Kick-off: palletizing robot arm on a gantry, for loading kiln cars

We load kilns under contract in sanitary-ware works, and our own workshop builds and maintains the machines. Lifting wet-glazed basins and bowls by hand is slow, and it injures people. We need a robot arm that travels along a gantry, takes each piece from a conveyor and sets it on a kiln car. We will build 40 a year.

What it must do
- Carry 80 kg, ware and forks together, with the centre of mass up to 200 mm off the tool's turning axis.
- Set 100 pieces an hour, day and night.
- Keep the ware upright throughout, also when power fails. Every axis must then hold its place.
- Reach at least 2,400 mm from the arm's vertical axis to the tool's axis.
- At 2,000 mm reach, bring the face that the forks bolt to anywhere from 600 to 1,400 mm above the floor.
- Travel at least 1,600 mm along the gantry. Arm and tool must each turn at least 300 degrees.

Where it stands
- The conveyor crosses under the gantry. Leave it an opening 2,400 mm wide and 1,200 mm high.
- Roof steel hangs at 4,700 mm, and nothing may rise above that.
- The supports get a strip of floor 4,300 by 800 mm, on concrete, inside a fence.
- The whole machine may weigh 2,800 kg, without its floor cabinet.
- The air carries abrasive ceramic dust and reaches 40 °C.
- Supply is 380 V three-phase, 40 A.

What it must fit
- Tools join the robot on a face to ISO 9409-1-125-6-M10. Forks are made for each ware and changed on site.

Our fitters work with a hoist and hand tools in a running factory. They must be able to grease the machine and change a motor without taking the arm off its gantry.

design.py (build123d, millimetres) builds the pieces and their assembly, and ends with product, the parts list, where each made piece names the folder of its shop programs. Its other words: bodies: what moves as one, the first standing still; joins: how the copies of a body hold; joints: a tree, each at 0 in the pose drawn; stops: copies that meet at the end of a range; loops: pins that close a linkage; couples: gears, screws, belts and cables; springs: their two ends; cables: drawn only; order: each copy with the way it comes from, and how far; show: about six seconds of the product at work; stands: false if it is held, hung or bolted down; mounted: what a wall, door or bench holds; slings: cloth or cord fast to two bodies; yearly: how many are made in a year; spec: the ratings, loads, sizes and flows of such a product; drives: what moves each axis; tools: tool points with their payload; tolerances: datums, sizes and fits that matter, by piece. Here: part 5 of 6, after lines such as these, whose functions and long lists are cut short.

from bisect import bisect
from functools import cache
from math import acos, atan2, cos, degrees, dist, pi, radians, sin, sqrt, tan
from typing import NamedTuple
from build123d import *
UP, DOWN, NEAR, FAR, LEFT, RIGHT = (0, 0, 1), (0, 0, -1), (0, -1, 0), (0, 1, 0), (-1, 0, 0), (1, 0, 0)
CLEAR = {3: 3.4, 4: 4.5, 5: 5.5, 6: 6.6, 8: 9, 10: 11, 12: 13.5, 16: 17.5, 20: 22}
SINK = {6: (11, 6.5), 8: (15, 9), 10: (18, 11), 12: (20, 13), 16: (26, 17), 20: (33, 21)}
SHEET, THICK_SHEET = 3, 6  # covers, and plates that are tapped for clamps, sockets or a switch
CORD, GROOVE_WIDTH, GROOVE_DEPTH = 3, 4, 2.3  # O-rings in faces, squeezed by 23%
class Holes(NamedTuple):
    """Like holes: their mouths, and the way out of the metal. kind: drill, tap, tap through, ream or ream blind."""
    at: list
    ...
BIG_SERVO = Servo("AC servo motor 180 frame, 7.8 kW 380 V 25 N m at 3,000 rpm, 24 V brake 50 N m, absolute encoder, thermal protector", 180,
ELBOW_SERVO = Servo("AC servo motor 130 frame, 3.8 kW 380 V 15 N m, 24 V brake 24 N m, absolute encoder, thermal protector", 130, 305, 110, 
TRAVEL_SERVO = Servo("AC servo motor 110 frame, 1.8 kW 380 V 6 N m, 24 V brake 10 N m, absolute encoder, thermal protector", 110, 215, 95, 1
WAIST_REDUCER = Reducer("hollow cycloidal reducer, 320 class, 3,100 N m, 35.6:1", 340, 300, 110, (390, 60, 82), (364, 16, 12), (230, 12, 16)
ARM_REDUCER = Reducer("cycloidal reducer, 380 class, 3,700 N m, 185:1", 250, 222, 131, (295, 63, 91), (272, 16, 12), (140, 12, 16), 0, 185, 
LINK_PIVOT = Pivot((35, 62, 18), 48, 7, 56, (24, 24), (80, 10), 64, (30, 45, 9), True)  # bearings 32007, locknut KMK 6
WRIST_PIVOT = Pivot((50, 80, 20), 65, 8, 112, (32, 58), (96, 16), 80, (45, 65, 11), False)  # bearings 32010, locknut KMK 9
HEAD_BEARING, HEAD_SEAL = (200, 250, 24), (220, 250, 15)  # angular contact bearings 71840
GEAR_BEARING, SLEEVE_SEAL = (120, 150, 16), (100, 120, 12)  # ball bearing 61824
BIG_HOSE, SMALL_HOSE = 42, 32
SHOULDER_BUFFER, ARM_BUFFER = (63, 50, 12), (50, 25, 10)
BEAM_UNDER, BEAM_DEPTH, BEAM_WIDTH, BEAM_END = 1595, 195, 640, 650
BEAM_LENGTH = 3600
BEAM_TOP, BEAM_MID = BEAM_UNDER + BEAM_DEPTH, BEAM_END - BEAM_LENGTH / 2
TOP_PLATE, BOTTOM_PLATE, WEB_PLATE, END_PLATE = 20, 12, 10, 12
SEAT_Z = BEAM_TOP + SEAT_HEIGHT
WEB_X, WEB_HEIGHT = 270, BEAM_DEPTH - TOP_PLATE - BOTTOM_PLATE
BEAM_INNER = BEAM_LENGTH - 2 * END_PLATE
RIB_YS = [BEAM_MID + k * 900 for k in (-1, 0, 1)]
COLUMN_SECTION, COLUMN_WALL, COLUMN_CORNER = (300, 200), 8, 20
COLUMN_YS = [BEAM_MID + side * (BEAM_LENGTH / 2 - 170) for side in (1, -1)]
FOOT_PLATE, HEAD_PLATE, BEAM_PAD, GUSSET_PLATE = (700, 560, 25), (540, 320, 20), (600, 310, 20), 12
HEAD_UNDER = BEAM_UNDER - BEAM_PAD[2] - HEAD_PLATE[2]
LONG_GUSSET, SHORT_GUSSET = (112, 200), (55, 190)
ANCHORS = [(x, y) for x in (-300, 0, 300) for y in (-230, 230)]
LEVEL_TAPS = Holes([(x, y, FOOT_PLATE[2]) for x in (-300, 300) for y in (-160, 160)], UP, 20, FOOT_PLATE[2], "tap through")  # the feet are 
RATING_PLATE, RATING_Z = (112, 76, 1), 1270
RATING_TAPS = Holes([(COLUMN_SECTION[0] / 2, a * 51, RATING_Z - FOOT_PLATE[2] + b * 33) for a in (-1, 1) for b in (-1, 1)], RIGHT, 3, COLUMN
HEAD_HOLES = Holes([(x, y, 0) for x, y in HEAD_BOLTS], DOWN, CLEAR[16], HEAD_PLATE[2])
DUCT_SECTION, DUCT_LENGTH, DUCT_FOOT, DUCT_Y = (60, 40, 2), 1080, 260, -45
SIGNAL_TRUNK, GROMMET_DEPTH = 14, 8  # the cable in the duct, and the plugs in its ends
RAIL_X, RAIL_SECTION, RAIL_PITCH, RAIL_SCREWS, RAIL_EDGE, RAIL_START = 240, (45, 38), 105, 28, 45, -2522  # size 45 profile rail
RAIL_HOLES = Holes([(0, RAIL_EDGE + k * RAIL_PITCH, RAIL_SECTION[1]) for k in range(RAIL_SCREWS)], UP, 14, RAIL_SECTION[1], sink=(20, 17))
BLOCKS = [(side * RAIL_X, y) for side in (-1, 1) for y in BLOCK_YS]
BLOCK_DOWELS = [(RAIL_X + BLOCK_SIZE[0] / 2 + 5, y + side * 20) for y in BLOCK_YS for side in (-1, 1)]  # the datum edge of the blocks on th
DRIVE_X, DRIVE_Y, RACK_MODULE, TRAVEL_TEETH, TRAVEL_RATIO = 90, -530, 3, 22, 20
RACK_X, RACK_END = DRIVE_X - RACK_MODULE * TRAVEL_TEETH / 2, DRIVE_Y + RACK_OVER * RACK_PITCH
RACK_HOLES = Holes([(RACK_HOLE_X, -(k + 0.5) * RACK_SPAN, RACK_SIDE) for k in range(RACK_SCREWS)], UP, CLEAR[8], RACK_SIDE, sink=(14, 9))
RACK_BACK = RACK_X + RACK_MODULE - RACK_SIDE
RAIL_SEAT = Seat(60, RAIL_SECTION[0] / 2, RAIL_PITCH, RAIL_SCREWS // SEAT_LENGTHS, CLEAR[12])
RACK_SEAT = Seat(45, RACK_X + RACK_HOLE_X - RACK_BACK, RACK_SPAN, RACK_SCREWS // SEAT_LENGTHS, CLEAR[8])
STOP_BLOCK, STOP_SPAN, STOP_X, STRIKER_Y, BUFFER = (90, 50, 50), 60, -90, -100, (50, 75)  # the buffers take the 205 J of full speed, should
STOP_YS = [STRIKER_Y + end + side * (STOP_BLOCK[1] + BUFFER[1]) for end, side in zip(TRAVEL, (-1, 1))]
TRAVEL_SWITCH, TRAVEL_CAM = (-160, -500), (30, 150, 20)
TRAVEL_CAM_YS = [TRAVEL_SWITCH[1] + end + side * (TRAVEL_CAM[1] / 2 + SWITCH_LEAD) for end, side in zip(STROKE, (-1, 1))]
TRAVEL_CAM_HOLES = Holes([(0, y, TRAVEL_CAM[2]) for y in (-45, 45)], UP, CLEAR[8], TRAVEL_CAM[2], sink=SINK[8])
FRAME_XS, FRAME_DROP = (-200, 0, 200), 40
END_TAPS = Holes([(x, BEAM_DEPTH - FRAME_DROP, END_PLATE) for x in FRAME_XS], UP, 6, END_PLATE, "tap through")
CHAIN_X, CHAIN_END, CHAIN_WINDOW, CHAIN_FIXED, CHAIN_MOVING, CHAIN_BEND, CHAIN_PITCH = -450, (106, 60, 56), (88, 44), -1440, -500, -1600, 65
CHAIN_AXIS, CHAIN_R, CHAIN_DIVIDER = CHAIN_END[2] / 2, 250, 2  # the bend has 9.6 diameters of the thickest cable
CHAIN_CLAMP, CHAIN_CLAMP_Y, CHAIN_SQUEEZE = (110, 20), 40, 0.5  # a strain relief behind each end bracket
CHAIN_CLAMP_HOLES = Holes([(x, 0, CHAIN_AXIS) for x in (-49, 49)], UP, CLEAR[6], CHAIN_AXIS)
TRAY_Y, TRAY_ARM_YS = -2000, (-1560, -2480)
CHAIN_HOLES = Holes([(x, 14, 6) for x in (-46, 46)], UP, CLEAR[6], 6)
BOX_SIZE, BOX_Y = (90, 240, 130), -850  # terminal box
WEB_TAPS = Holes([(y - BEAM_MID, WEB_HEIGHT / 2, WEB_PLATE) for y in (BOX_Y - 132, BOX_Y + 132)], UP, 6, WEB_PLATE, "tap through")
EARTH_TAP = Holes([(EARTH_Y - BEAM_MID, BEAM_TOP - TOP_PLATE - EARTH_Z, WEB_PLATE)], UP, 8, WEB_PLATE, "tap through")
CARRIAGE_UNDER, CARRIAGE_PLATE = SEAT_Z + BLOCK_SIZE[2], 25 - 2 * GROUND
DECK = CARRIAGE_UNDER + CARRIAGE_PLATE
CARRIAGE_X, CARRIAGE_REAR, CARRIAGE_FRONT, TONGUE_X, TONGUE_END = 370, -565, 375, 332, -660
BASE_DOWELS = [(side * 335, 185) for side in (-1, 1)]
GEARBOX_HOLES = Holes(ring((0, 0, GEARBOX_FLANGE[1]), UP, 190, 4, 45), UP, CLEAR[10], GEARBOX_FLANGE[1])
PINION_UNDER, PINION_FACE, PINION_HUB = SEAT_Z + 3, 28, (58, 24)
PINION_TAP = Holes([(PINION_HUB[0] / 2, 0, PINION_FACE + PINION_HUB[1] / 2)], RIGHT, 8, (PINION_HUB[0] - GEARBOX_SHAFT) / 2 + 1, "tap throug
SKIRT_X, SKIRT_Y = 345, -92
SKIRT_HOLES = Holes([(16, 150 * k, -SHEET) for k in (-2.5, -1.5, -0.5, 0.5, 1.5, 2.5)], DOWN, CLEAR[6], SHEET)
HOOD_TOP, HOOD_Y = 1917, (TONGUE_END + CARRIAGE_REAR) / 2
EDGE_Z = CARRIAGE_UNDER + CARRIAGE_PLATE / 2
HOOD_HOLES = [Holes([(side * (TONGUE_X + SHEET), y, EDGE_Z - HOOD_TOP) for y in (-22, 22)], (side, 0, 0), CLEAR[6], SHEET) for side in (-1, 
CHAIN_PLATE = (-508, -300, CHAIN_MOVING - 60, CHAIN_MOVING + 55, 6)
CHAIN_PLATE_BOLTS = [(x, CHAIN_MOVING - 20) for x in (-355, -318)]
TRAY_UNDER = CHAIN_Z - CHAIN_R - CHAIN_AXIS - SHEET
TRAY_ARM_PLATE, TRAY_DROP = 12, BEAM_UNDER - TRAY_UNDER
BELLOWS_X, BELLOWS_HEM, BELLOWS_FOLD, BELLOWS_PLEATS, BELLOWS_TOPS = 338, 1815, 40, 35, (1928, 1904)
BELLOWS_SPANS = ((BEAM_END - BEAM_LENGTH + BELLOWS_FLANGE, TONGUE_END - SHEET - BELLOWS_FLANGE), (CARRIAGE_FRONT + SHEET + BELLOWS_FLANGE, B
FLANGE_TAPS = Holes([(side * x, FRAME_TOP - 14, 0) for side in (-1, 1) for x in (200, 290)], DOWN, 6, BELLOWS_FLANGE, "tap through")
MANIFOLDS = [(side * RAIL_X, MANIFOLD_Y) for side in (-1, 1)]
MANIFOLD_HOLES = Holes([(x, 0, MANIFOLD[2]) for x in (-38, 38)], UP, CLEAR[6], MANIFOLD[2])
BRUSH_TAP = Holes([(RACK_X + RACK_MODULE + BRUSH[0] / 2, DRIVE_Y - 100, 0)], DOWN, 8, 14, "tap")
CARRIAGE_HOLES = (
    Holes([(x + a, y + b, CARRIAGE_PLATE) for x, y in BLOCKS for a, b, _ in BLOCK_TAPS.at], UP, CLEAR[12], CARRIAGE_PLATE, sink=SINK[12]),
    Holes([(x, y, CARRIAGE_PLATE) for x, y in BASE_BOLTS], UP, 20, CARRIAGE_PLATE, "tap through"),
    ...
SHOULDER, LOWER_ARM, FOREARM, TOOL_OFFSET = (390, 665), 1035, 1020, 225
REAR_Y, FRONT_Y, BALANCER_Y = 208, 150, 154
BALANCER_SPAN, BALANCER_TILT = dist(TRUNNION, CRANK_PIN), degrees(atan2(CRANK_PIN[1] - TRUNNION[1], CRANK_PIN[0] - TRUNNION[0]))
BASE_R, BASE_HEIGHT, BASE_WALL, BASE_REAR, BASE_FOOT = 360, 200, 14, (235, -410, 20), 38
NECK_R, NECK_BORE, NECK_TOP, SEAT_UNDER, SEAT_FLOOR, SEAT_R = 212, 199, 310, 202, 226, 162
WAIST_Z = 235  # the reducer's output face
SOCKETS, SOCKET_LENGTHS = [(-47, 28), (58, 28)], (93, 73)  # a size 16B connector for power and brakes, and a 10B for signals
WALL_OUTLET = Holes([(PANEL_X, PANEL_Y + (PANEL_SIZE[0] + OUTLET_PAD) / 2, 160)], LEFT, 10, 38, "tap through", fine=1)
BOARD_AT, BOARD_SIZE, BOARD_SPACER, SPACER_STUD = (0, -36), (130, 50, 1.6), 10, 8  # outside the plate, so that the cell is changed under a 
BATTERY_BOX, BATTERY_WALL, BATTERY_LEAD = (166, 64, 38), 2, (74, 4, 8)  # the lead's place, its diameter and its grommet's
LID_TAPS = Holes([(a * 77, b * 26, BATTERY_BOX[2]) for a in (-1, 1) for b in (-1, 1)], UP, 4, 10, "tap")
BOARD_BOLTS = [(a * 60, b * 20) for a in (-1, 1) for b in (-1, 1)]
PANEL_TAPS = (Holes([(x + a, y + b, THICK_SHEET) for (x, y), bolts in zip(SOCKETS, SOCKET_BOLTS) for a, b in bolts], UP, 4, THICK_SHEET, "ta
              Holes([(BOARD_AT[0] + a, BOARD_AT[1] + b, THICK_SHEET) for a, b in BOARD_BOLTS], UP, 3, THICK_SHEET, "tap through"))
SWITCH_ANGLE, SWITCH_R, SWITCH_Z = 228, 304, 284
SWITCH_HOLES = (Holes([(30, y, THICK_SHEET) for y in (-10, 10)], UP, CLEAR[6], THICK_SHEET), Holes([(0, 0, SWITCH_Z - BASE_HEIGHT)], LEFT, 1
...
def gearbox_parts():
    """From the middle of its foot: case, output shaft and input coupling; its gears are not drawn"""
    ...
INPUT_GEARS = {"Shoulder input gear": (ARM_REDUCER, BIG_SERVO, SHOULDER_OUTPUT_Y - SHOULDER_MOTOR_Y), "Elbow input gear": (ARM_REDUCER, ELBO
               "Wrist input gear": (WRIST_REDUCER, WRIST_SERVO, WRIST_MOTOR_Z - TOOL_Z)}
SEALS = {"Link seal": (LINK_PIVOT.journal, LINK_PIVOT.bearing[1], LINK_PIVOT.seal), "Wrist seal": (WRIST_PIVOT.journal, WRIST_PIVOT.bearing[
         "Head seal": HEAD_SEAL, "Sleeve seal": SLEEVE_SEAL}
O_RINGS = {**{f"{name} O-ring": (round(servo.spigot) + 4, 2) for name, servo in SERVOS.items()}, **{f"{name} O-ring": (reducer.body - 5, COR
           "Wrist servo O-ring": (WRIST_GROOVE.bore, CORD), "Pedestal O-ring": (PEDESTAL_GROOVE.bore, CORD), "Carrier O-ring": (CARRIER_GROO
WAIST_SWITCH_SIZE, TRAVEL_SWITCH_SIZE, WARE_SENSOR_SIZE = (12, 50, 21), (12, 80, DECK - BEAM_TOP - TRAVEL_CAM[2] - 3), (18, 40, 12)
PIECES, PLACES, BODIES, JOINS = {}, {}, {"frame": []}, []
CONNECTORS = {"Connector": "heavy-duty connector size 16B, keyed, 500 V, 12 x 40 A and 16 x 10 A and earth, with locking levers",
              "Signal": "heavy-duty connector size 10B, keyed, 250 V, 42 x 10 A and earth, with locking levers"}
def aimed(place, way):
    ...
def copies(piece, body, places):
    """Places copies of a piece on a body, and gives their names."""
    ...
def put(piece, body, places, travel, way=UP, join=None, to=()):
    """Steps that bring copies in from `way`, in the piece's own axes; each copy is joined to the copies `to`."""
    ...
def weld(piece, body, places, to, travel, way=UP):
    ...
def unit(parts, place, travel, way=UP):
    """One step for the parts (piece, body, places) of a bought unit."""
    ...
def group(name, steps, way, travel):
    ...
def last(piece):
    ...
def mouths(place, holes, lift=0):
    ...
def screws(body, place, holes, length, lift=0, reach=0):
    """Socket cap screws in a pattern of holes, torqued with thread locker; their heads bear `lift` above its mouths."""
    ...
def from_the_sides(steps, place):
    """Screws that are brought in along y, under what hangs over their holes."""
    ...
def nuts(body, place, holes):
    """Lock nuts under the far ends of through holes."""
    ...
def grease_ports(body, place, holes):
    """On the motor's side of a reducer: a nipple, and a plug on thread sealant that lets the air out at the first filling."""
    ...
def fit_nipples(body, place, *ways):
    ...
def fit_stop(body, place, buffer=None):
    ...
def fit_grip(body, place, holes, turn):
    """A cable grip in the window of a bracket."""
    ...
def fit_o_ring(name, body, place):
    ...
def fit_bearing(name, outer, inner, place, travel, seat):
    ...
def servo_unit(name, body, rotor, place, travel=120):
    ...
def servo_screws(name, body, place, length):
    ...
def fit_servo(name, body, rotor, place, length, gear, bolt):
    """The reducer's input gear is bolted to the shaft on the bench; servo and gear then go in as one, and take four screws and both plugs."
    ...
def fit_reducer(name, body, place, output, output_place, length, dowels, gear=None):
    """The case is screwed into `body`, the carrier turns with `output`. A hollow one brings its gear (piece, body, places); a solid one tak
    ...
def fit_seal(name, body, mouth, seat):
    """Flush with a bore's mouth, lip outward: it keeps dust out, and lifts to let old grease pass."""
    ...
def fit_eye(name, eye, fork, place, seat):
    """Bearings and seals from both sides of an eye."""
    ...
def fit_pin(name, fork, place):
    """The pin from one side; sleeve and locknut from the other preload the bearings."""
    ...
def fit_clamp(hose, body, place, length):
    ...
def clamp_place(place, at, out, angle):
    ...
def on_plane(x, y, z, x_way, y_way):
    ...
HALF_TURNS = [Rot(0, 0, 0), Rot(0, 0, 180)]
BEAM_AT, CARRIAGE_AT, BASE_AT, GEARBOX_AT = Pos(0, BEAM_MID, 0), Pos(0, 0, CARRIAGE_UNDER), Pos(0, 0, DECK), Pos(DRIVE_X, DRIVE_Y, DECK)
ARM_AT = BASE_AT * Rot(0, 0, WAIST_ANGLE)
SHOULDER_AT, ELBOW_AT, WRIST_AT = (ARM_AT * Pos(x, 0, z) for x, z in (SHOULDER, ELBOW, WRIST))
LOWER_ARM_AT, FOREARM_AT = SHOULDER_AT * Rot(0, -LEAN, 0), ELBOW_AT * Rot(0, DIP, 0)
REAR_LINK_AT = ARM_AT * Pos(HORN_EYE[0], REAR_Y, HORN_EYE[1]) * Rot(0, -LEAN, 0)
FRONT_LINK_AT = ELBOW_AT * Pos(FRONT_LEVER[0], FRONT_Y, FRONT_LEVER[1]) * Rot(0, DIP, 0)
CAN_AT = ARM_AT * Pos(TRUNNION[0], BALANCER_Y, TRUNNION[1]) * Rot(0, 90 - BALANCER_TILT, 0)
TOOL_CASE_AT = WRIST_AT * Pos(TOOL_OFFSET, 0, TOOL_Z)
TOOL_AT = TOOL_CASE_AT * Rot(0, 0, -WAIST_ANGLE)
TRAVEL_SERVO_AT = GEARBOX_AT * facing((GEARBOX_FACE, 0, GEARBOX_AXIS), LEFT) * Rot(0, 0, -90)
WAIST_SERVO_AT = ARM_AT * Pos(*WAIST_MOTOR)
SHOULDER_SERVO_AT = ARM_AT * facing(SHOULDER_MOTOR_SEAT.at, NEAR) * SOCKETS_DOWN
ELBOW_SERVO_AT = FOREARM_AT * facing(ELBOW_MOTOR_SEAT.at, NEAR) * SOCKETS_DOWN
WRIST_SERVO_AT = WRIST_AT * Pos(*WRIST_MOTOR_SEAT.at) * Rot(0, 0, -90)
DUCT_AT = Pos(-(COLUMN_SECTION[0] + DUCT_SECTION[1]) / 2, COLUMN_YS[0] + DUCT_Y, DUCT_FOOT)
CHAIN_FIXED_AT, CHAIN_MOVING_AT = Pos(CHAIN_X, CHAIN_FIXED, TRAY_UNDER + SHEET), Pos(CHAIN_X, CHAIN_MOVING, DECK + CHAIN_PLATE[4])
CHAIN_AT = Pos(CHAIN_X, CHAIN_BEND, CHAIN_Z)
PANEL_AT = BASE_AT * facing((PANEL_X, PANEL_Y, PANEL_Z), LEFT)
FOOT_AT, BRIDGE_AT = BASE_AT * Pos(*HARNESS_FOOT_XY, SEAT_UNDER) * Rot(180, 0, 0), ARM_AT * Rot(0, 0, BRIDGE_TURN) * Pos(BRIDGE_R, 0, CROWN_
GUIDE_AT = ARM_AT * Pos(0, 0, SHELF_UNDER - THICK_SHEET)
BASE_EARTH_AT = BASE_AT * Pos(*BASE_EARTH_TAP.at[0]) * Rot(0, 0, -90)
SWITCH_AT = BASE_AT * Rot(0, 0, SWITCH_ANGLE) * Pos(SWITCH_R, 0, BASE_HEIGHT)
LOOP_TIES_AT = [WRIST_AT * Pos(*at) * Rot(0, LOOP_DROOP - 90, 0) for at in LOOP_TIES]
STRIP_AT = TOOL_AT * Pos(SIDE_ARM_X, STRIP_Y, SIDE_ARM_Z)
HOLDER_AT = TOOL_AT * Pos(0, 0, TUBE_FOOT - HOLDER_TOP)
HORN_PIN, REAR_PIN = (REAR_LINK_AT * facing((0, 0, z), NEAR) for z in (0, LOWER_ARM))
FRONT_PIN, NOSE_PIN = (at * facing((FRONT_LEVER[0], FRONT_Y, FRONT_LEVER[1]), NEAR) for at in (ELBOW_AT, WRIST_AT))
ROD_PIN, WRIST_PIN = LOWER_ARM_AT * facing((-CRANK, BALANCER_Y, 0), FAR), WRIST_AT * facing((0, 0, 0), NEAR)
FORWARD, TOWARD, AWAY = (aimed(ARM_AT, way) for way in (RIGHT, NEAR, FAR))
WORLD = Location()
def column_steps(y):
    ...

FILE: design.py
def beam_steps():
    floor, roof = BEAM_UNDER + BOTTOM_PLATE, BEAM_TOP - TOP_PLATE
    steps = put("Beam bottom", "frame", BEAM_AT * Pos(0, 0, BEAM_UNDER), 50)
    steps += weld("Beam pad", "frame", [Pos(0, y, BEAM_UNDER - BEAM_PAD[2]) for y in COLUMN_YS], ["Beam bottom-1"], 50, DOWN)
    steps += weld("Beam web", "frame", facing((WEB_X - WEB_PLATE, BEAM_MID, floor), RIGHT), ["Beam bottom-1"], 200, FAR)
    steps += weld("Beam box web", "frame", facing((WEB_PLATE - WEB_X, BEAM_MID, roof), LEFT), ["Beam bottom-1"], 200, NEAR)
    webs = ["Beam web-1", "Beam box web-1"]
    steps += weld("Beam rib", "frame", [facing((0, y + WEB_PLATE / 2, floor), NEAR) for y in RIB_YS], [*webs, "Beam bottom-1"], 200, FAR)
    steps += weld("Beam top", "frame", BEAM_AT * Pos(0, 0, roof), webs, 50)
    rail_ys, rack_ys = RAIL_SEAT.middles(RAIL_START + RAIL_HOLES.at[0][1]), RACK_SEAT.middles(RACK_END + RACK_HOLES.at[-1][1])
    rails = [Pos(side * (RAIL_X - RAIL_SEAT.hole_x), y, SEAT_Z) * turn for side, turn in zip((1, -1), HALF_TURNS) for y in rail_ys]
    for piece, places in (("Rail seat", rails), ("Rack seat", [Pos(RACK_BACK, y, SEAT_Z) for y in rack_ys])):
        steps += [step for place in places for step in weld(piece, "frame", place, ["Beam top-1"], 50)]
    steps += weld("Beam end", "frame", [BEAM_AT * turn * facing((0, -BEAM_INNER / 2, BEAM_UNDER), NEAR) for turn in HALF_TURNS], [*webs, "Beam bottom-1", "Beam top-1"], 50)
    steps += weld("Tray arm", "frame", [facing((CHAIN_X, y + TRAY_ARM_PLATE / 2, TRAY_UNDER), NEAR) for y in TRAY_ARM_YS], ["Beam bottom-1"], 100, NEAR)
    return steps + weld("Tray", "frame", Pos(CHAIN_X, TRAY_Y, TRAY_UNDER), ["Tray arm-1", "Tray arm-2"], 300)


def gantry_steps():
    steps = []
    for k, y in enumerate(COLUMN_YS):
        column = column_steps(y)
        if not k:
            column += weld("Cable duct", "frame", DUCT_AT, ["Column-1"], 250, LEFT)
        steps += group(f"column {k + 1}", column, UP, 100)
    for name, way in zip(copies("Duct grommet", "frame", [DUCT_AT * Rot(180, 0, 0), DUCT_AT * Pos(0, 0, DUCT_LENGTH)]), (-1, 1)):
        steps.append({"put": [name], "path": [[0, 0, way * (GROMMET_DEPTH + 1)], [-150, 0, 0]]})
        JOINS.append([name, "Cable duct-1", "press"])
    steps += put("Floor anchor", "frame", [Pos(a, y + b, FOOT_PLATE[2]) for y in COLUMN_YS for a, b in ANCHORS], 60)
    for k, at in enumerate(Pos(0, y, 0) * Pos(*at) for y in COLUMN_YS for at in LEVEL_TAPS.at):
        jack = screws("frame", at, LEVEL_TAPS._replace(at=[(0, 0, 0)]), 50, 50 - FOOT_PLATE[2]) + put("Level nut", "frame", at, 40, DOWN)
        steps += group(f"levelling screw {k + 1}", jack, UP, 40)
    column = PLACES["Column"][0]
    steps += put("Rating plate", "frame", column * facing((COLUMN_SECTION[0] / 2, 0, RATING_Z - FOOT_PLATE[2]), RIGHT), 20) + screws("frame", column, RATING_TAPS, 6, RATING_PLATE[2])
    steps += group("beam", beam_steps(), UP, 100)
    for y in COLUMN_YS:
        steps += from_the_sides(screws("frame", Pos(0, y, HEAD_UNDER), HEAD_HOLES, 40, reach=220), Pos(0, y, 0))
    for side in (-1, 1):
        at = Pos(side * RAIL_X, RAIL_START, SEAT_Z)
        steps += put("Rail", "frame", at, 50) + screws("frame", at, RAIL_HOLES, 45)
    at = Pos(RACK_X, RACK_END, SEAT_Z)
    steps += put("Rack", "frame", at, 50) + screws("frame", at, RACK_HOLES, 40)
    for y, turn in zip(STOP_YS, HALF_TURNS[::-1]):
        steps += fit_stop("frame", Pos(STOP_X, y, BEAM_TOP) * turn, "Travel buffer")
    for y in TRAVEL_CAM_YS:
        at = Pos(TRAVEL_SWITCH[0], y, BEAM_TOP)
        steps += put("Travel cam", "frame", at, 60) + screws("frame", at, TRAVEL_CAM_HOLES, 25)
    web = PLACES["Beam box web"][0]
    steps += put("Terminal box", "frame", web * Pos(BOX_Y - BEAM_MID, WEB_HEIGHT / 2, WEB_PLATE), 60) + screws("frame", web, WEB_TAPS, 12, 3)
    return steps + put("Earth stud", "frame", mouths(web, EARTH_TAP), 30)


def bellows_steps():
    """Each way cover comes with its two flanges, which are screwed to a frame on the carriage and to one on the beam's end."""
    steps = []
    for piece, (start, _), turn, y, end in zip(("Long bellows", "Short bellows"), BELLOWS_SPANS, HALF_TURNS, (TONGUE_END, CARRIAGE_FRONT), PLACES["Beam end"]):
        at = Pos(0, y, EDGE_Z) * turn * facing((0, 0, 0), NEAR)
        steps += put("Carriage frame", "carriage", at, 30) + screws("carriage", at, Holes([(x, 0, SHEET) for x in FRAME_XS], UP, CLEAR[6], 0), 12)
        steps += put("End frame", "frame", end * Pos(0, BEAM_DEPTH, END_PLATE), 30) + screws("frame", end, END_TAPS, 12, SHEET)
        flanges = {"carriage": Pos(0, y, 0) * turn * facing((0, -SHEET, 0), NEAR), "frame": BEAM_AT * turn * facing((0, -BEAM_LENGTH / 2, 0), NEAR) * Rot(0, 180, 0)}
        steps += unit([(piece, "frame", [Pos(0, start, BELLOWS_HEM)]), *(("Bellows flange", body, [place]) for body, place in flanges.items())], WORLD, 150)
        JOINS.extend([last(piece), flange, "glue"] for flange in steps[-1]["put"][1:])
        steps += [step for body, place in flanges.items() for step in screws(body, place, FLANGE_TAPS, 10, SHEET)]
    return steps

def carriage_steps():
    steps = [step for x, y in BLOCKS for step in put("Guide block", "carriage", Pos(x, y, SEAT_Z), 1000, FAR)]
    plate_steps = put("Carriage", "carriage", CARRIAGE_AT, 50) + fit_stop("carriage", Pos(STOP_X, STRIKER_Y, CARRIAGE_UNDER) * Rot(0, 180, 0))
    plate_steps += put("Block dowel", "carriage", [CARRIAGE_AT * Pos(x, y, -12) for x, y in BLOCK_DOWELS], 30, DOWN, "press", ["Carriage-1"])
    plate_steps += put("Rack brush", "carriage", mouths(CARRIAGE_AT, BRUSH_TAP), 30)
    for side, turn in zip((1, -1), HALF_TURNS):
        at = Pos(side * SKIRT_X, SKIRT_Y, CARRIAGE_UNDER) * turn
        plate_steps += put("Skirt", "carriage", at, 70, DOWN) + screws("carriage", at, SKIRT_HOLES, 12)
    steps += group("carriage plate", plate_steps, UP, 100) + screws("carriage", CARRIAGE_AT, CARRIAGE_HOLES[0], 30) + bellows_steps()
    hood = Pos(0, HOOD_Y, HOOD_TOP)
    steps += put("Hood", "carriage", hood, 150) + [step for holes in HOOD_HOLES for step in screws("carriage", hood, holes, 12)]
    steps += put("Travel switch", "carriage", Pos(*TRAVEL_SWITCH, DECK - TRAVEL_SWITCH_SIZE[2]), 90)
    for x, y in MANIFOLDS:
        steps += put("Grease manifold", "carriage", Pos(x, y, DECK), 40) + screws("carriage", Pos(x, y, DECK), MANIFOLD_HOLES, 30)
    pinion_at = Pos(DRIVE_X, DRIVE_Y, PINION_UNDER)
    drive = unit([("Gearbox case", "carriage", [GEARBOX_AT]), ("Gearbox output", "travel pinion", [GEARBOX_AT]), ("Gearbox coupling", "travel rotor", [TRAVEL_SERVO_AT])], GEARBOX_AT, 100)
    drive += put("Travel pinion", "travel pinion", pinion_at, 70, DOWN) + put("Set screw", "travel pinion", mouths(pinion_at, PINION_TAP, 2), 20)
    steps += group("travel gearbox", drive, UP, 120) + screws("carriage", GEARBOX_AT, GEARBOX_HOLES, 35, reach=200)
    steps += servo_unit("Travel servo", "carriage", "travel rotor", TRAVEL_SERVO_AT) + servo_screws("Travel servo", "carriage", TRAVEL_SERVO_AT, 25)
    steps += put("Chain plate", "carriage", BASE_AT, 30) + screws("carriage", BASE_AT, Holes([(x, y, CHAIN_PLATE[4]) for x, y in CHAIN_PLATE_BOLTS], UP, CLEAR[8], 0), 20)
    ends = (("frame", CHAIN_FIXED_AT, 16), ("carriage", CHAIN_MOVING_AT, 12))
    steps += unit([("Drag chain", "carriage", [CHAIN_AT]), *(("Chain end", body, [at]) for body, at, _ in ends)], WORLD, 120)
    steps += [step for body, at, length in ends for step in screws(body, at, CHAIN_HOLES, length, reach=40)]
    steps += nuts("frame", CHAIN_FIXED_AT, CHAIN_HOLES._replace(depth=CHAIN_HOLES.depth + SHEET))
    clamp = Pos(0, CHAIN_CLAMP_Y, 0)
    for body, at, _ in ends:
        steps += put("Chain clamp", body, at * clamp, 70) + put("Chain clamp", body, at * clamp * Pos(0, 0, 2 * CHAIN_AXIS) * Rot(180, 0, 0), 40, DOWN)
        steps += screws(body, at * clamp, CHAIN_CLAMP_HOLES, 70, CHAIN_AXIS)
    return steps + nuts("frame", CHAIN_FIXED_AT * clamp, CHAIN_CLAMP_HOLES._replace(depth=CHAIN_AXIS + SHEET))


def base_steps():
    box_at = PANEL_AT * Pos(*BOARD_AT, THICK_SHEET)
    board_at = box_at * Pos(0, 0, BATTERY_WALL + BOARD_SPACER)
    panel = put("Connector plate", "carriage", PANEL_AT, 50)
    for name, (x, y) in zip(CONNECTORS, SOCKETS):
        panel += unit([(f"{name} {part}", "carriage", [PANEL_AT * Pos(x, y, THICK_SHEET)]) for part in ("socket", "hood")], PANEL_AT, 40)
    panel += screws("carriage", PANEL_AT, PANEL_TAPS[0], 10, 5) + put("Battery box", "carriage", box_at, 30)
    panel += put("Board spacer", "carriage", mouths(PANEL_AT, PANEL_TAPS[1], BATTERY_WALL), 50)
    panel += put("Battery board", "carriage", board_at, 30) + screws("carriage", board_at, Holes([(x, y, BOARD_SIZE[2]) for x, y in BOARD_BOLTS], UP, CLEAR[3], 0), 6)
    panel += put("Battery lid", "carriage", box_at * Pos(0, 0, BATTERY_BOX[2]), 30) + screws("carriage", box_at, LID_TAPS, 10, BATTERY_WALL)
    steps = put("Base", "carriage", BASE_AT, 50) + put("Cable sleeve", "carriage", BASE_AT, 120, join="press", to=["Base-1"]) + put("Tube fitting", "carriage", mouths(BASE_AT, BASE_OUTLET), 20)
    steps += put("Grease outlet", "carriage", mouths(BASE_AT, WALL_OUTLET), 20)
    steps += put("Harness foot", "carriage", FOOT_AT, 210) + screws("carriage", FOOT_AT, HARNESS_FOOT_SCREWS, 12) + fit_grip("carriage", FOOT_AT, FOOT_GRIP_HOLES, -90)
    for z, way, seat in ((SEAT_UNDER, DOWN, "Base-1"), (SLEEVE_TOP, UP, "Cable sleeve-1")):
        steps += put("Sleeve bush", "carriage", BASE_AT * facing((0, 0, z), way), 20, join="press", to=[seat])
    steps += group("connector plate", panel, LEFT, 60) + screws("carriage", BASE_AT, BASE_HOLES[3], 16, THICK_SHEET) + put("Earth stud", "carriage", BASE_EARTH_AT, 30)
    steps += put("Switch bracket", "carriage", SWITCH_AT, 120) + screws("carriage", SWITCH_AT, SWITCH_HOLES[0], 14)
    return steps + put("Waist switch", "carriage", SWITCH_AT * facing((THICK_SHEET - WAIST_SWITCH_SIZE[2], 0, SWITCH_Z - BASE_HEIGHT), RIGHT), 70)


def waist_steps():
    case, carrier = (at * Pos(0, 0, WAIST_Z) for at in (ARM_AT, BASE_AT))
    steps = put("Turntable", "turntable", ARM_AT, 50) + put("Hose guide", "turntable", GUIDE_AT, 60, DOWN) + screws("turntable", ARM_AT, GUIDE_TAPS, 20, THICK_SHEET)
    steps += fit_bearing("Gear bearing", "turntable", "waist gear", ARM_AT * facing((0, 0, GEAR_ROOF + GEAR_BEARING[2]), DOWN), 100, "Turntable-1")
    steps += fit_reducer("Waist reducer", "turntable", case, "carriage", carrier, 40, ("Arm dowel", 40, BASE_SEAT_DOWELS), gear=("Centre gear", "waist gear", [case * Rot(0, 0, 180 / WAIST_TEETH[1])]))
    for turn in HALF_TURNS:
        at = ARM_AT * Pos(0, 0, DRUM_UNDER - RING_PLATE) * Rot(0, 0, RING_TURN) * turn
        steps += put("Half ring", "turntable", at, 100, DOWN) + screws("turntable", at, RING_HOLES[0], 35)
    cam = ARM_AT * Pos(0, 0, DRUM_UNDER - RING_PLATE - CAM_PLATE) * Rot(0, 0, CAM_TURN)
    steps += put("Switch cam", "turntable", cam, 60, DOWN) + screws("turntable", cam, CAM_HOLES, 40)
    steps += fit_o_ring("Carrier", "carriage", carrier * Pos(0, 0, GROOVE_DEPTH - CORD / 2))
    steps += group("base", base_steps(), DOWN, 250) + screws("carriage", BASE_AT, BASE_SEAT_HOLES, 50)
    # The sleeve's seal has its lip downward, so that the waist's grease presses it shut
    steps += put("Sleeve seal", "turntable", ARM_AT * Pos(0, 0, CROWN_Z - SLEEVE_SEAL[2]), 40, UP, "press", ["Turntable-1"]) + grease_ports("turntable", ARM_AT, WAIST_GREASE)
    steps += put("Grease plug", "turntable", mouths(ARM_AT, DRUM_FILLER[0]), 20)
    steps += group("harness bridge", put("Harness bridge", "turntable", BRIDGE_AT, 30) + fit_grip("turntable", BRIDGE_AT, BRIDGE_GRIP_HOLES, 0), UP, 60) + screws("turntable", BRIDGE_AT, BRIDGE_SCREWS, 12)
    steps = group("waist", steps, UP, 100) + put("Base dowel", "carriage", [BASE_AT * Pos(x, y, BASE_FOOT - 60) for x, y in BASE_DOWELS], 70, join="press", to=["Carriage-1"])
    return steps + from_the_sides(screws("carriage", BASE_AT, BASE_FOOT_HOLES, 40, reach=10), BASE_AT * Rot(0, 0, 90))


def turntable_steps():
    horn = put("Horn", "turntable", ARM_AT, 60) + fit_eye("Link", "turntable", "rear link", HORN_PIN, "Horn-1") + fit_nipples("turntable", ARM_AT, HORN_GREASE)
    rear, front = mouths(ARM_AT, TURNTABLE_HOLES["dowels"])
    steps = put("Horn dowel", "turntable", rear * Pos(0, 0, -12), 30, UP, "press", ["Turntable-1"])
    steps += put("Horn diamond pin", "turntable", front * Rot(180, 0, 0) * Pos(0, 0, -12), 30, DOWN, "press", ["Turntable-1"])
    steps += group("horn", horn, UP, 60) + from_the_sides(screws("turntable", ARM_AT, HORN_HOLES, 40, reach=60), ARM_AT * Pos(0, REAR_Y, 0))
    steps += put("Yoke", "turntable", ARM_AT, 60) + screws("turntable", ARM_AT, YOKE_HOLES, 40, reach=340)
    pedestal = ARM_AT * Pos(*PEDESTAL_SEAT.at)
    foot = put("Pedestal", "turntable", pedestal, 40) + fit_o_ring("Pedestal", "turntable", pedestal * Pos(0, 0, GROOVE_DEPTH - CORD / 2))
    steps += group("pedestal", foot, UP, 40) + screws("turntable", pedestal, PEDESTAL_HOLES[1], 70)
    motor = servo_unit("Main servo", "turntable", "waist rotor", WAIST_SERVO_AT) + fit_o_ring("Main servo", "turntable", WAIST_SERVO_AT * Pos(0, 0, 0.5))
    motor += put("Waist pinion", "waist rotor", WAIST_SERVO_AT, 70, DOWN)
    motor += screws("waist rotor", WAIST_SERVO_AT, Holes([(0, 0, WAIST_PINION_FACE[0])], DOWN, CLEAR[12], 0, sink=SINK[12]), 65)
    steps += group("waist servo", motor, UP, 150) + servo_screws("Main servo", "turntable", WAIST_SERVO_AT, 40)
    return steps + put("Shoulder buffer", "turntable", mouths(ARM_AT, STOP_LUG_TAP) + mouths(ARM_AT, BACK_LUG_TAP), 20)


def shoulder_steps():
    face = facing((0, SHOULDER_OUTPUT_Y, 0), NEAR)
    steps = fit_reducer("Arm reducer", "turntable", SHOULDER_AT * face, "lower arm", LOWER_ARM_AT * face, 50, dowels=("Arm dowel", 40, ARM_DOWELS))
    arm = put("Lower arm", "lower arm", LOWER_ARM_AT, 50)
    for y, out in ((ARM_NEAR, NEAR), (HEAD_FAR, FAR)):
        mouth = LOWER_ARM_AT * facing((0, y, LOWER_ARM), out)
        arm += fit_bearing("Head bearing", "lower arm", "bracket", mouth * Pos(0, 0, -HEAD_SEAT), 60, "Lower arm-1")
        arm += fit_seal("Head seal", "lower arm", mouth, "Lower arm-1")
    arm += fit_nipples("lower arm", LOWER_ARM_AT, HEAD_GREASE) + put("Arm buffer", "lower arm", mouths(LOWER_ARM_AT, HEAD_BUFFER_TAP), 30)
    steps += group("lower arm", arm, AWAY, 300) + screws("lower arm", LOWER_ARM_AT, ARM_BOLT_HOLES, 50)
    return steps + fit_servo("Main servo", "turntable", "shoulder rotor", SHOULDER_SERVO_AT, 30, "Shoulder input gear", 30) + grease_ports("turntable", ARM_AT, SHOULDER_GREASE)


def elbow_steps():
    face = facing((0, ELBOW_OUTPUT_Y, 0), NEAR)
    bracket = put("Elbow bracket", "bracket", ELBOW_AT, 50) + fit_eye("Link", "bracket", "rear link", REAR_PIN, "Elbow bracket-1") + fit_nipples("bracket", ELBOW_AT, BRACKET_GREASE)
    bracket += put("Arm buffer", "bracket", [at for tap in POST_TAPS for at in mouths(ELBOW_AT, tap)], 30)
    steps = group("bracket", bracket, AWAY, 200) + put("Head shim", "bracket", ELBOW_AT * face * Pos(0, 0, -HUB_REBATE[1]), 60)
    steps += put("Elbow spacer", "bracket", ELBOW_AT * face, 60) + screws("bracket", ELBOW_AT * face, SPACER_HOLES, 16)
    forearm = put("Forearm", "forearm", FOREARM_AT, 50) + fit_eye("Wrist", "forearm", "wrist", WRIST_PIN, "Forearm-1") + fit_nipples("forearm", FOREARM_AT, FOREARM_GREASE)
    forearm += fit_reducer("Arm reducer", "forearm", FOREARM_AT * face, "bracket", ELBOW_AT * face, 60, dowels=("Arm dowel", 40, BRACKET_DOWELS))
    forearm += fit_servo("Elbow servo", "forearm", "elbow rotor", ELBOW_SERVO_AT, 25, "Elbow input gear", 25) + grease_ports("forearm", FOREARM_AT, ELBOW_GREASE)
    steps += group("forearm", forearm, TOWARD, 200) + screws("bracket", ELBOW_AT, BRACKET_BOLT_HOLES, 50)
    steps += put("Elbow cover", "bracket", ELBOW_AT * facing(BRACKET_COVER_SEAT.at, FAR), 30) + screws("bracket", ELBOW_AT, BRACKET_HOLES[3], 12, SHEET)
    return steps + put("Rear link", "rear link", REAR_LINK_AT, 200, LEFT) + fit_pin("Link", "rear link", HORN_PIN) + fit_pin("Link", "rear link", REAR_PIN)


def wrist_steps():
    wrist = put("Wrist housing", "wrist", WRIST_AT, 50)
    wrist += fit_reducer("Wrist reducer", "wrist", TOOL_CASE_AT, "tool", TOOL_AT, 45, dowels=("Wrist dowel", 16, FLANGE_CLOCK))
    wrist += fit_o_ring("Wrist servo", "wrist", WRIST_AT * Pos(*WRIST_GROOVE.at) * Pos(0, 0, CORD / 2 - GROOVE_DEPTH))
    wrist += fit_servo("Wrist servo", "wrist", "tool rotor", WRIST_SERVO_AT, 22, "Wrist input gear", 50) + grease_ports("wrist", WRIST_AT, WRIST_GREASE)
    wrist += put("Tool flange", "tool", TOOL_AT, 40, DOWN) + screws("tool", TOOL_AT, TOOL_FLANGE_HOLES[0], 22)
    steps = group("wrist", wrist, FORWARD, 200) + fit_pin("Wrist", "wrist", WRIST_PIN)
    link = put("Front link", "front link", FRONT_LINK_AT, 50) + fit_eye("Link", "front link", "bracket", FRONT_PIN, "Front link-1") + fit_eye("Link", "front link", "wrist", NOSE_PIN, "Front link-1")
    link += fit_nipples("front link", FRONT_LINK_AT, *FRONT_LINK_GREASE)
    return steps + group("front link", link, aimed(FRONT_LINK_AT, UP), 200) + fit_pin("Link", "bracket", FRONT_PIN) + fit_pin("Link", "wrist", NOSE_PIN)

def balancer_steps():
    """A draw bar in the rod's front thread pulls the spring pack together until the cap is screwed on; the piston then rests on the can's floor.
    Two M12 bolts through that floor push it out until the rod's eye meets the crank pin, and hold it there whenever the pin is drawn."""
    cap, rod, eye = (CAN_AT * Pos(0, 0, z) for z in (CAN_FRONT, PISTON_Z, BALANCER_SPAN))
    ahead, tip = aimed(CAN_AT, UP), rod * Pos(0, 0, ROD_LENGTH)
    pack = put("Balancer rod", "balancer rod", rod, 50) + put("Piston", "balancer rod", rod, 40, DOWN) + screws("balancer rod", rod, ROD_TAPS[0], 50, PISTON_WEB)
    for which in ("inner", "outer"):
        pack += put(f"{which.title()} spring", "balancer can", CAN_AT * Pos(0, 0, SPRING_SEATS[which][0]), 750)
    lid = put("Can cap", "balancer can", cap, 50) + put("Rod bush", "balancer can", cap * Pos(0, 0, CAN_CAP.top - ROD_BUSH[2]), 60, join="press", to=["Can cap-1"])
    lid += put("Rod guide", "balancer can", cap, 40, DOWN, "press", ["Can cap-1"]) + put("Rod bush", "balancer can", cap * Pos(0, 0, ROD_GUIDE.top - GUIDE_LENGTH), 60, DOWN, "press", ["Rod guide-1"])
    can = put("Can", "balancer can", CAN_AT, 50)
    can += put("Trunnion bush", "balancer can", [CAN_AT * facing(seat.at, seat.out) * Pos(0, 0, -TRUNNION_BUSH[2]) for seat in CAN_SEATS], 30, join="press", to=["Can-1"])
    can += put("Vent plug", "balancer can", CAN_AT * Pos(0, 0, CAN_REAR + 1), 20, DOWN, "press", ["Can-1"])
    can += group("spring pack", pack + group("can cap", lid, ahead, 450), ahead, 450) + screws("balancer can", cap, CAP_HOLES, 30)
    can += put("Rod boot", "balancer can", cap * Pos(0, 0, CAP_PLATE), 400, join="press", to=["Can cap-1"]) + put("Rod stud", "balancer rod", tip * Pos(0, 0, (ROD_STUD + LOCK_GAP) / 2), 50)
    for z in (0, LOCK_GAP - LOCK_NUT[1]):
        can += put("Rod nut", "balancer rod", tip * Pos(0, 0, z), 70)
    rod_end = put("Rod eye", "balancer rod", eye, 50) + put("Eye bush", "balancer rod", ROD_PIN * Pos(0, 0, -EYE_BUSH[2] / 2), 50, join="press", to=["Rod eye-1"])
    steps = group("balancer", can + group("rod eye", rod_end, ahead, 50), aimed(CAN_AT, DOWN), 1100)
    for bore in YOKE_BORES:
        at = ARM_AT * facing(bore.at, bore.out) * Rot(0, 0, -15 * bore.out[1])
        steps += put("Trunnion", "turntable", at, 60) + screws("turntable", at, TRUNNION_HOLES, 20)
    pin = LOWER_ARM_AT * facing(CRANK_FACE.at, FAR)
    steps += put("Crank pin", "lower arm", pin, 90) + put("Link locknut", "lower arm", pin * Pos(0, 0, -CRANK_GRIP - LINK_PIVOT.nut[2]), 20, DOWN)
    return steps + put("Jack plug", "balancer can", mouths(CAN_AT, CAN_JACK_TAPS, -1), 20)


def tool_steps():
    top, foot = TOOL_AT * Pos(0, 0, FLANGE_FACE), TOOL_AT * Pos(0, 0, TUBE_FOOT) * Rot(180, 0, 0)
    collar, arm = TOOL_AT * Pos(0, 0, COLLAR_UNDER), TOOL_AT * Pos(SIDE_ARM_X, COLLAR_EAR[2], SIDE_ARM_Z)
    side = put("Collar", "tool", collar, 50) + weld("Side arm", "tool", arm, ["Collar-1"], 50, FAR) + weld("Cross strip", "tool", STRIP_AT, ["Side arm-1"], 80, FAR)
    pipe = put("Tube flange", "tool", top, 50) + weld("Tool tube", "tool", foot * Rot(180, 0, 0) * Pos(0, 0, TUBE_PLATE - TUBE_SOCKET), ["Tube flange-1"], 50, DOWN)
    pipe += group("side arm", side, DOWN, 850) + weld("Tube flange", "tool", foot, ["Tool tube-1"], 50) + screws("tool", collar, COLLAR_HOLES[0], 30)
    pipe += put("Set screw", "tool", mouths(collar, COLLAR_LOCK, 8 - COLLAR_LOCK.depth), 20)
    JOINS.append(["Collar-1", "Tool tube-1", "clamp"])
    pipe += put("Ware sensor", "tool", [STRIP_AT * Pos(x, y, -WARE_SENSOR_SIZE[2] - 4) for x, y, _ in STRIP_TAPS.at], 70, DOWN)
    holder = put("Holder top", "tool", HOLDER_AT, 50)
    for turn, cheek in zip(HALF_TURNS, ("Holder cheek", "Holder rib")):
        at = HOLDER_AT * turn * Pos(HOLDER_GAP, 0, -HOLDER_WALL)
        holder += weld("Holder wall", "tool", at * on_plane(0, 0, HOLDER_WALL / 2, DOWN, FAR), ["Holder top-1"], 80, RIGHT)
        holder += weld(cheek, "tool", [at * facing((HOLDER_PLATE, y, 0), NEAR) for y in (HOLDER_PLATE - HOLDER_Y, HOLDER_Y)], ["Holder top-1", last("Holder wall")], 80, NEAR)
        holder += weld("Holder foot", "tool", at * Pos(0, 0, -HOLDER_PLATE), [last("Holder wall"), f"{cheek}-1", f"{cheek}-2"], 50, DOWN)
        holder += screws("tool", at * Pos(0, 0, -HOLDER_PLATE), TINE_TAPS, 30, TINE_THICKNESS)
    holder += put("Fork sensor", "tool", HOLDER_AT * facing((HOLDER_XS[0], EYE_SENSOR_Y, HOLDER_TOP / 2), LEFT), 50) + screws("tool", HOLDER_AT, HOLDER_TAPS[1], 50, EYE_SENSOR[0])
    steps = put("Flange dowel", "tool", top * Pos(*ISO_DOWEL, -11) * Rot(0, 0, ISO_DOWEL_ANGLE), 40, DOWN, "press", ["Tool flange-1"])
    steps += group("tool tube", pipe, DOWN, 60) + screws("tool", top, TUBE_FLANGE_HOLES[0], 30)
    steps += group("holder", holder, DOWN, 60) + screws("tool", foot, TUBE_FLANGE_HOLES[0], 25)
    ties = copies("Cable tie", "tool", [TOOL_AT * Pos(0, 0, z) * Rot(0, 0, angle) for angle, z in TIES])
    JOINS.extend([name, "Tool tube-1", "tie"] for name in ties)
    return steps + [{"put": ties, "in_place": "tied"}]


def dress_steps():
    """The plates and clamps that carry the conduit."""
    start, end = (Vector(x, y) for x, y, _ in GUIDE_OUTLINE[3:5])
    steps = put("Edge trim", "turntable", GUIDE_AT * Location(Plane((start + end) / 2, end - start)), 20, NEAR, "clamp", ["Hose guide-1"])
    for piece, body, at, y, out, taps, length, clamps in (
            ("Shoulder cover", "lower arm", LOWER_ARM_AT, ARM_HUB_FAR, FAR, ARM_HOLES[3], 16, COVER_CLAMPS),
            ("Hose tab", "lower arm", LOWER_ARM_AT, TAB_Y, FAR, ARM_HOLES[4], 20, TAB_CLAMPS), ("Elbow plate", "forearm", FOREARM_AT, FOREARM_NEAR, NEAR, ELBOW_PLATE_TAPS, 20, ELBOW_CLAMPS)):
        steps += put(piece, body, at * facing((0, y + THICK_SHEET * (out == FAR), 0), NEAR), 40, UP if out == NEAR else DOWN) + screws(body, at, taps, length, THICK_SHEET)
        for hose, x, z, angle in clamps:
            steps += fit_clamp(hose, body, clamp_place(at, (x, y + THICK_SHEET * out[1], z), out, angle), 12)
    steps += fit_clamp(BIG_HOSE, "turntable", GUIDE_AT * Pos(*GUIDE_CLAMP, THICK_SHEET) * Rot(0, 0, GUIDE_ANGLE), 12) + fit_clamp(BIG_HOSE, "lower arm", clamp_place(LOWER_ARM_AT, ARM_PADS[1].at, FAR, ARM_CLAMP_ANGLE), 12)
    for x in STANDOFF_XS:
        at = FOREARM_AT * facing((x, STANDOFF_Y, 0), NEAR)
        steps += put("Standoff", "forearm", at, 60) + screws("forearm", at, STANDOFF_HOLES[0], 20)
        steps += fit_clamp(SMALL_HOSE, "forearm", at * Pos(STANDOFF_CLAMP, 0, STANDOFF.corners[-1][1]), 16) + nuts("forearm", at, STANDOFF_HOLES[1])
    steps += fit_clamp(SMALL_HOSE, "wrist", clamp_place(WRIST_AT, (WRIST_CLAMP[0], 2 - WRIST_PIVOT.near, WRIST_CLAMP[1]), NEAR, WRIST_CLAMP_ANGLE), 16)
    ties = copies("Conduit tie", "forearm", [FOREARM_AT * facing(CONDUIT_TIE, RIGHT)]) + copies("Loop tie", "wrist", LOOP_TIES_AT)
    return steps + [{"put": ties, "in_place": "tied"}]


ORDER = [step for steps in (gantry_steps, carriage_steps, waist_steps, turntable_steps, shoulder_steps, elbow_steps, wrist_steps, balancer_steps, tool_steps, dress_steps) for step in steps()]


def placed(piece, shape):
    return [place * shape for place in PLACES[piece]]


if __name__ == "__main__":
    assembly = Compound(children=[
        *placed("Foot plate", make_foot_plate()),  # Foot plate
        *placed("Column", make_column()),  # Column
        *placed("Head plate", make_head_plate()),  # Head plate
        *placed("Long gusset", make_gusset(LONG_GUSSET)),  # Long gusset
        *placed("Short gusset", make_gusset(SHORT_GUSSET)),  # Short gusset
        *placed("Cable duct", make_cable_duct()),  # Cable duct
        *placed("Beam bottom", make_beam_bottom()),  # Beam bottom
        *placed("Beam pad", make_beam_pad()),  # Beam pad
        *placed("Beam web", make_beam_web()),  # Beam web
        *placed("Beam box web", make_beam_web(WEB_TAPS, EARTH_TAP)),  # Beam box web
        *placed("Beam rib", make_beam_rib()),  # Beam rib
        *placed("Beam top", make_beam_top()),  # Beam top
        *placed("Rail seat", make_seat(RAIL_SEAT)),  # Rail seat
        *placed("Rack seat", make_seat(RACK_SEAT)),  # Rack seat
        *placed("Beam end", make_beam_end()),  # Beam end
        *placed("Tray arm", make_tray_arm()),  # Tray arm
        *placed("Tray", make_tray()),  # Tray
        *placed("Stop block", make_stop_block()),  # Stop block
        *placed("Travel cam", make_travel_cam()),  # Travel cam
        *placed("Carriage", make_carriage()),  # Carriage
        *placed("Skirt", make_skirt()),  # Skirt
        *placed("Travel pinion", make_travel_pinion()),  # Travel pinion
        *placed("Hood", make_hood()),  # Hood
        *placed("Chain plate", make_chain_plate()),  # Chain plate
        *placed("Harness foot", make_harness_foot()),  # Harness foot
        *placed("Turntable", make_turntable()),  # Turntable
        *placed("Half ring", make_half_ring()),  # Half ring
        *placed("Switch cam", make_switch_cam()),  # Switch cam
        *placed("Connector plate", make_connector_plate()),  # Connector plate
        *placed("Battery board", make_battery_board()),  # Battery board
        *placed("Cable sleeve", make_cable_sleeve()),  # Cable sleeve
        *placed("Base", make_base()),  # Base
        *placed("Switch bracket", make_switch_bracket()),  # Switch bracket
        *placed("Harness bridge", make_harness_bridge()),  # Harness bridge
        *placed("Horn", make_horn()),  # Horn
        *placed("Yoke", make_yoke()),  # Yoke
        *placed("Pedestal", make_pedestal()),  # Pedestal
        *placed("Waist pinion", make_waist_pinion()),  # Waist pinion
        *placed("Lower arm", make_lower_arm()),  # Lower arm
        *placed("Elbow bracket", make_elbow_bracket()),  # Elbow bracket
        *placed("Elbow spacer", make_elbow_spacer()),  # Elbow spacer
        *placed("Forearm", make_forearm()),  # Forearm
        *placed("Elbow cover", make_elbow_cover()),  # Elbow cover
        *placed("Rear link", make_rear_link()),  # Rear link
        *placed("Link pin", make_pin(LINK_PIVOT)),  # Link pin
        *placed("Link sleeve", make_sleeve(LINK_PIVOT)),  # Link sleeve
        *placed("Wrist housing", make_wrist_housing()),  # Wrist housing
        *placed("Tool flange", make_tool_flange()),  # Tool flange
        *placed("Wrist pin", make_pin(WRIST_PIVOT)),  # Wrist pin
        *placed("Wrist sleeve", make_sleeve(WRIST_PIVOT)),  # Wrist sleeve
        *placed("Front link", make_front_link()),  # Front link
        *placed("Balancer rod", make_balancer_rod()),  # Balancer rod
        *placed("Piston", make_piston()),  # Piston
        *placed("Can", make_can()),  # Can
        *placed("Outer spring", make_spring("outer")),  # Outer spring
        *placed("Inner spring", make_spring("inner")),  # Inner spring
        *placed("Can cap", make_can_cap()),  # Can cap
        *placed("Rod guide", make_rod_guide()),  # Rod guide
        *placed("Rod eye", make_rod_eye()),  # Rod eye
        *placed("Trunnion", make_trunnion()),  # Trunnion
        *placed("Crank pin", make_crank_pin()),  # Crank pin
        *placed("Collar", make_collar()),  # Collar
        *placed("Side arm", make_side_arm()),  # Side arm
        *placed("Cross strip", make_cross_strip()),  # Cross strip
        *placed("Tube flange", make_tube_flange()),  # Tube flange
        *placed("Tool tube", make_tool_tube()),  # Tool tube
        *placed("Holder top", make_holder_top()),  # Holder top
        *placed("Holder wall", make_holder_wall()),  # Holder wall
        *placed("Holder cheek", make_holder_cheek(HOLDER_XS[1])),  # Holder cheek
        *placed("Holder foot", make_holder_foot()),  # Holder foot
        *placed("Holder rib", make_holder_cheek(-HOLDER_XS[0])),  # Holder rib
        *placed("Hose guide", make_hose_guide()),  # Hose guide
        *placed("Shoulder cover", make_shoulder_cover()),  # Shoulder cover
        *placed("Hose tab", make_hose_tab()),  # Hose tab
        *placed("Elbow plate", make_elbow_plate()),  # Elbow plate
        *placed("Standoff", make_standoff()),  # Standoff
        *placed("Carriage frame", make_carriage_frame()),  # Carriage frame
        *placed("End frame", make_end_frame()),  # End frame
        *placed("Duct grommet", duct_grommet()),  # Duct grommet
        *placed("Floor anchor", floor_anchor()),  # Floor anchor
        *placed("Rating plate", rating_plate()),  # Rating plate
        *placed("Rail", rail()),  # Rail
        *placed("Rack", rack()),  # Rack
        *placed("Travel buffer", buffer(*BUFFER, 10)),  # Travel buffer
        *placed("Terminal box", terminal_box()),  # Terminal box
        *placed("Earth stud", earth_stud()),  # Earth stud
        *placed("Guide block", guide_block()),  # Guide block
        *placed("Block dowel", dowel(10, 24)),  # Block dowel
        *placed("Rack brush", rack_brush()),  # Rack brush
        *placed("Grease manifold", grease_manifold()),  # Grease manifold
        *placed("Travel switch", barrel_sensor(*TRAVEL_SWITCH_SIZE)),  # Travel switch
        *placed("Gearbox case", gearbox_parts()["case"]),  # Gearbox case
        *placed("Gearbox output", gearbox_parts()["output"]),  # Gearbox output
        *placed("Gearbox coupling", gearbox_parts()["coupling"]),  # Gearbox coupling
        *placed("Set screw", set_screw(8, 8)),  # Set screw
        *placed("Travel servo case", servo_parts(TRAVEL_SERVO)["case"]),  # Travel servo case
        *placed("Travel servo rotor", servo_parts(TRAVEL_SERVO)["rotor"]),  # Travel servo rotor
        *placed("Travel servo stator", servo_parts(TRAVEL_SERVO)["stator"]),  # Travel servo stator
        *placed("Travel servo brake", servo_parts(TRAVEL_SERVO)["brake"]),  # Travel servo brake
        *placed("Travel servo encoder", servo_parts(TRAVEL_SERVO)["encoder"]),  # Travel servo encoder
        *placed("Travel servo cap", servo_parts(TRAVEL_SERVO)["cap"]),  # Travel servo cap
        *placed("Power plug", servo_plug(23)),  # Power plug
        *placed("Encoder plug", servo_plug(17)),  # Encoder plug
        *placed("Chain end", chain_end()),  # Chain end
        *placed("Drag chain", drag_chain()),  # Drag chain
        *placed("Chain clamp", chain_clamp()),  # Chain clamp
        *placed("Nut M6", nylon_nut()),  # Nut M6
        *placed("Gear bearing outer", bearing_rings(GEAR_BEARING)["outer"]),  # Gear bearing outer
        *placed("Gear bearing inner", bearing_rings(GEAR_BEARING)["inner"]),  # Gear bearing inner
        *placed("Waist reducer case", reducer_parts(WAIST_REDUCER)["case"]),  # Waist reducer case
        *placed("Waist reducer carrier", reducer_parts(WAIST_REDUCER)["carrier"]),  # Waist reducer carrier
        *placed("Waist reducer disc", reducer_parts(WAIST_REDUCER)["disc"]),  # Waist reducer disc
        *placed("Waist reducer crank", reducer_parts(WAIST_REDUCER)["crank"]),  # Waist reducer crank
        *placed("Centre gear", centre_gear()),  # Centre gear
        *placed("Waist reducer O-ring", o_ring(*O_RINGS["Waist reducer O-ring"])),  # Waist reducer O-ring
        *placed("Carrier O-ring", o_ring(*O_RINGS["Carrier O-ring"])),  # Carrier O-ring
        *placed("Connector socket", bulkhead_socket(0)),  # Connector socket
        *placed("Connector hood", connector_hood(0)),  # Connector hood
        *placed("Signal socket", bulkhead_socket(1)),  # Signal socket
        *placed("Signal hood", connector_hood(1)),  # Signal hood
        *placed("Grease outlet", tube_fitting(cap=True)),  # Grease outlet
        *placed("Tube fitting", tube_fitting(cap=False)),  # Tube fitting
        *placed("Battery box", battery_box()),  # Battery box
        *placed("Battery lid", battery_lid()),  # Battery lid
        *placed("Board spacer", board_spacer()),  # Board spacer
        *placed("Cable grip", cable_grip()),  # Cable grip
        *placed("Sleeve bush", sleeve_bush()),  # Sleeve bush
        *placed("Waist switch", barrel_sensor(*WAIST_SWITCH_SIZE)),  # Waist switch
        *placed("Sleeve seal", lip_seal(*SEALS["Sleeve seal"])),  # Sleeve seal
        *placed("Grease nipple", grease_nipple()),  # Grease nipple
        *placed("Drain plug", set_screw(6, 6)),  # Drain plug
        *placed("Grease plug", set_screw(10, 10)),  # Grease plug
        *placed("Base dowel", dowel(16, 60)),  # Base dowel
        *placed("Link bearing outer", bearing_rings(LINK_PIVOT.bearing)["outer"]),  # Link bearing outer
        *placed("Link bearing inner", bearing_rings(LINK_PIVOT.bearing)["inner"]),  # Link bearing inner
        *placed("Link seal", lip_seal(*SEALS["Link seal"])),  # Link seal
        *placed("Horn dowel", dowel(10, 24)),  # Horn dowel
        *placed("Horn diamond pin", diamond_pin(10, 24)),  # Horn diamond pin
        *placed("Pedestal O-ring", o_ring(*O_RINGS["Pedestal O-ring"])),  # Pedestal O-ring
        *placed("Main servo case", servo_parts(BIG_SERVO)["case"]),  # Main servo case
        *placed("Main servo rotor", servo_parts(BIG_SERVO)["rotor"]),  # Main servo rotor
        *placed("Main servo stator", servo_parts(BIG_SERVO)["stator"]),  # Main servo stator
        *placed("Main servo brake", servo_parts(BIG_SERVO)["brake"]),  # Main servo brake
        *placed("Main servo encoder", servo_parts(BIG_SERVO)["encoder"]),  # Main servo encoder
        *placed("Main servo cap", servo_parts(BIG_SERVO)["cap"]),  # Main servo cap
        *placed("Main servo O-ring", o_ring(*O_RINGS["Main servo O-ring"])),  # Main servo O-ring
        *placed("Shoulder buffer", buffer(*SHOULDER_BUFFER)),  # Shoulder buffer
        *placed("Arm buffer", buffer(*ARM_BUFFER)),  # Arm buffer
        *placed("Arm reducer case", reducer_parts(ARM_REDUCER)["case"]),  # Arm reducer case
        *placed("Arm reducer carrier", reducer_parts(ARM_REDUCER)["carrier"]),  # Arm reducer carrier
        *placed("Arm reducer disc", reducer_parts(ARM_REDUCER)["disc"]),  # Arm reducer disc
        *placed("Arm reducer crank", reducer_parts(ARM_REDUCER)["crank"]),  # Arm reducer crank
        *placed("Arm dowel", diamond_pin(16, 40)),  # Arm dowel
        *placed("Shoulder input gear", input_gear(*INPUT_GEARS["Shoulder input gear"])),  # Shoulder input gear
        *placed("Arm reducer O-ring", o_ring(*O_RINGS["Arm reducer O-ring"])),  # Arm reducer O-ring
        *placed("Head bearing outer", bearing_rings(HEAD_BEARING)["outer"]),  # Head bearing outer
        *placed("Head bearing inner", bearing_rings(HEAD_BEARING)["inner"]),  # Head bearing inner
        *placed("Head seal", lip_seal(*SEALS["Head seal"])),  # Head seal
        *placed("Head shim", head_shim()),  # Head shim
        *placed("Wrist bearing outer", bearing_rings(WRIST_PIVOT.bearing)["outer"]),  # Wrist bearing outer
        *placed("Wrist bearing inner", bearing_rings(WRIST_PIVOT.bearing)["inner"]),  # Wrist bearing inner
        *placed("Wrist seal", lip_seal(*SEALS["Wrist seal"])),  # Wrist seal
        *placed("Elbow input gear", input_gear(*INPUT_GEARS["Elbow input gear"])),  # Elbow input gear
        *placed("Elbow servo case", servo_parts(ELBOW_SERVO)["case"]),  # Elbow servo case
        *placed("Elbow servo rotor", servo_parts(ELBOW_SERVO)["rotor"]),  # Elbow servo rotor
        *placed("Elbow servo stator", servo_parts(ELBOW_SERVO)["stator"]),  # Elbow servo stator
        *placed("Elbow servo brake", servo_parts(ELBOW_SERVO)["brake"]),  # Elbow servo brake
        *placed("Elbow servo encoder", servo_parts(ELBOW_SERVO)["encoder"]),  # Elbow servo encoder
        *placed("Elbow servo cap", servo_parts(ELBOW_SERVO)["cap"]),  # Elbow servo cap
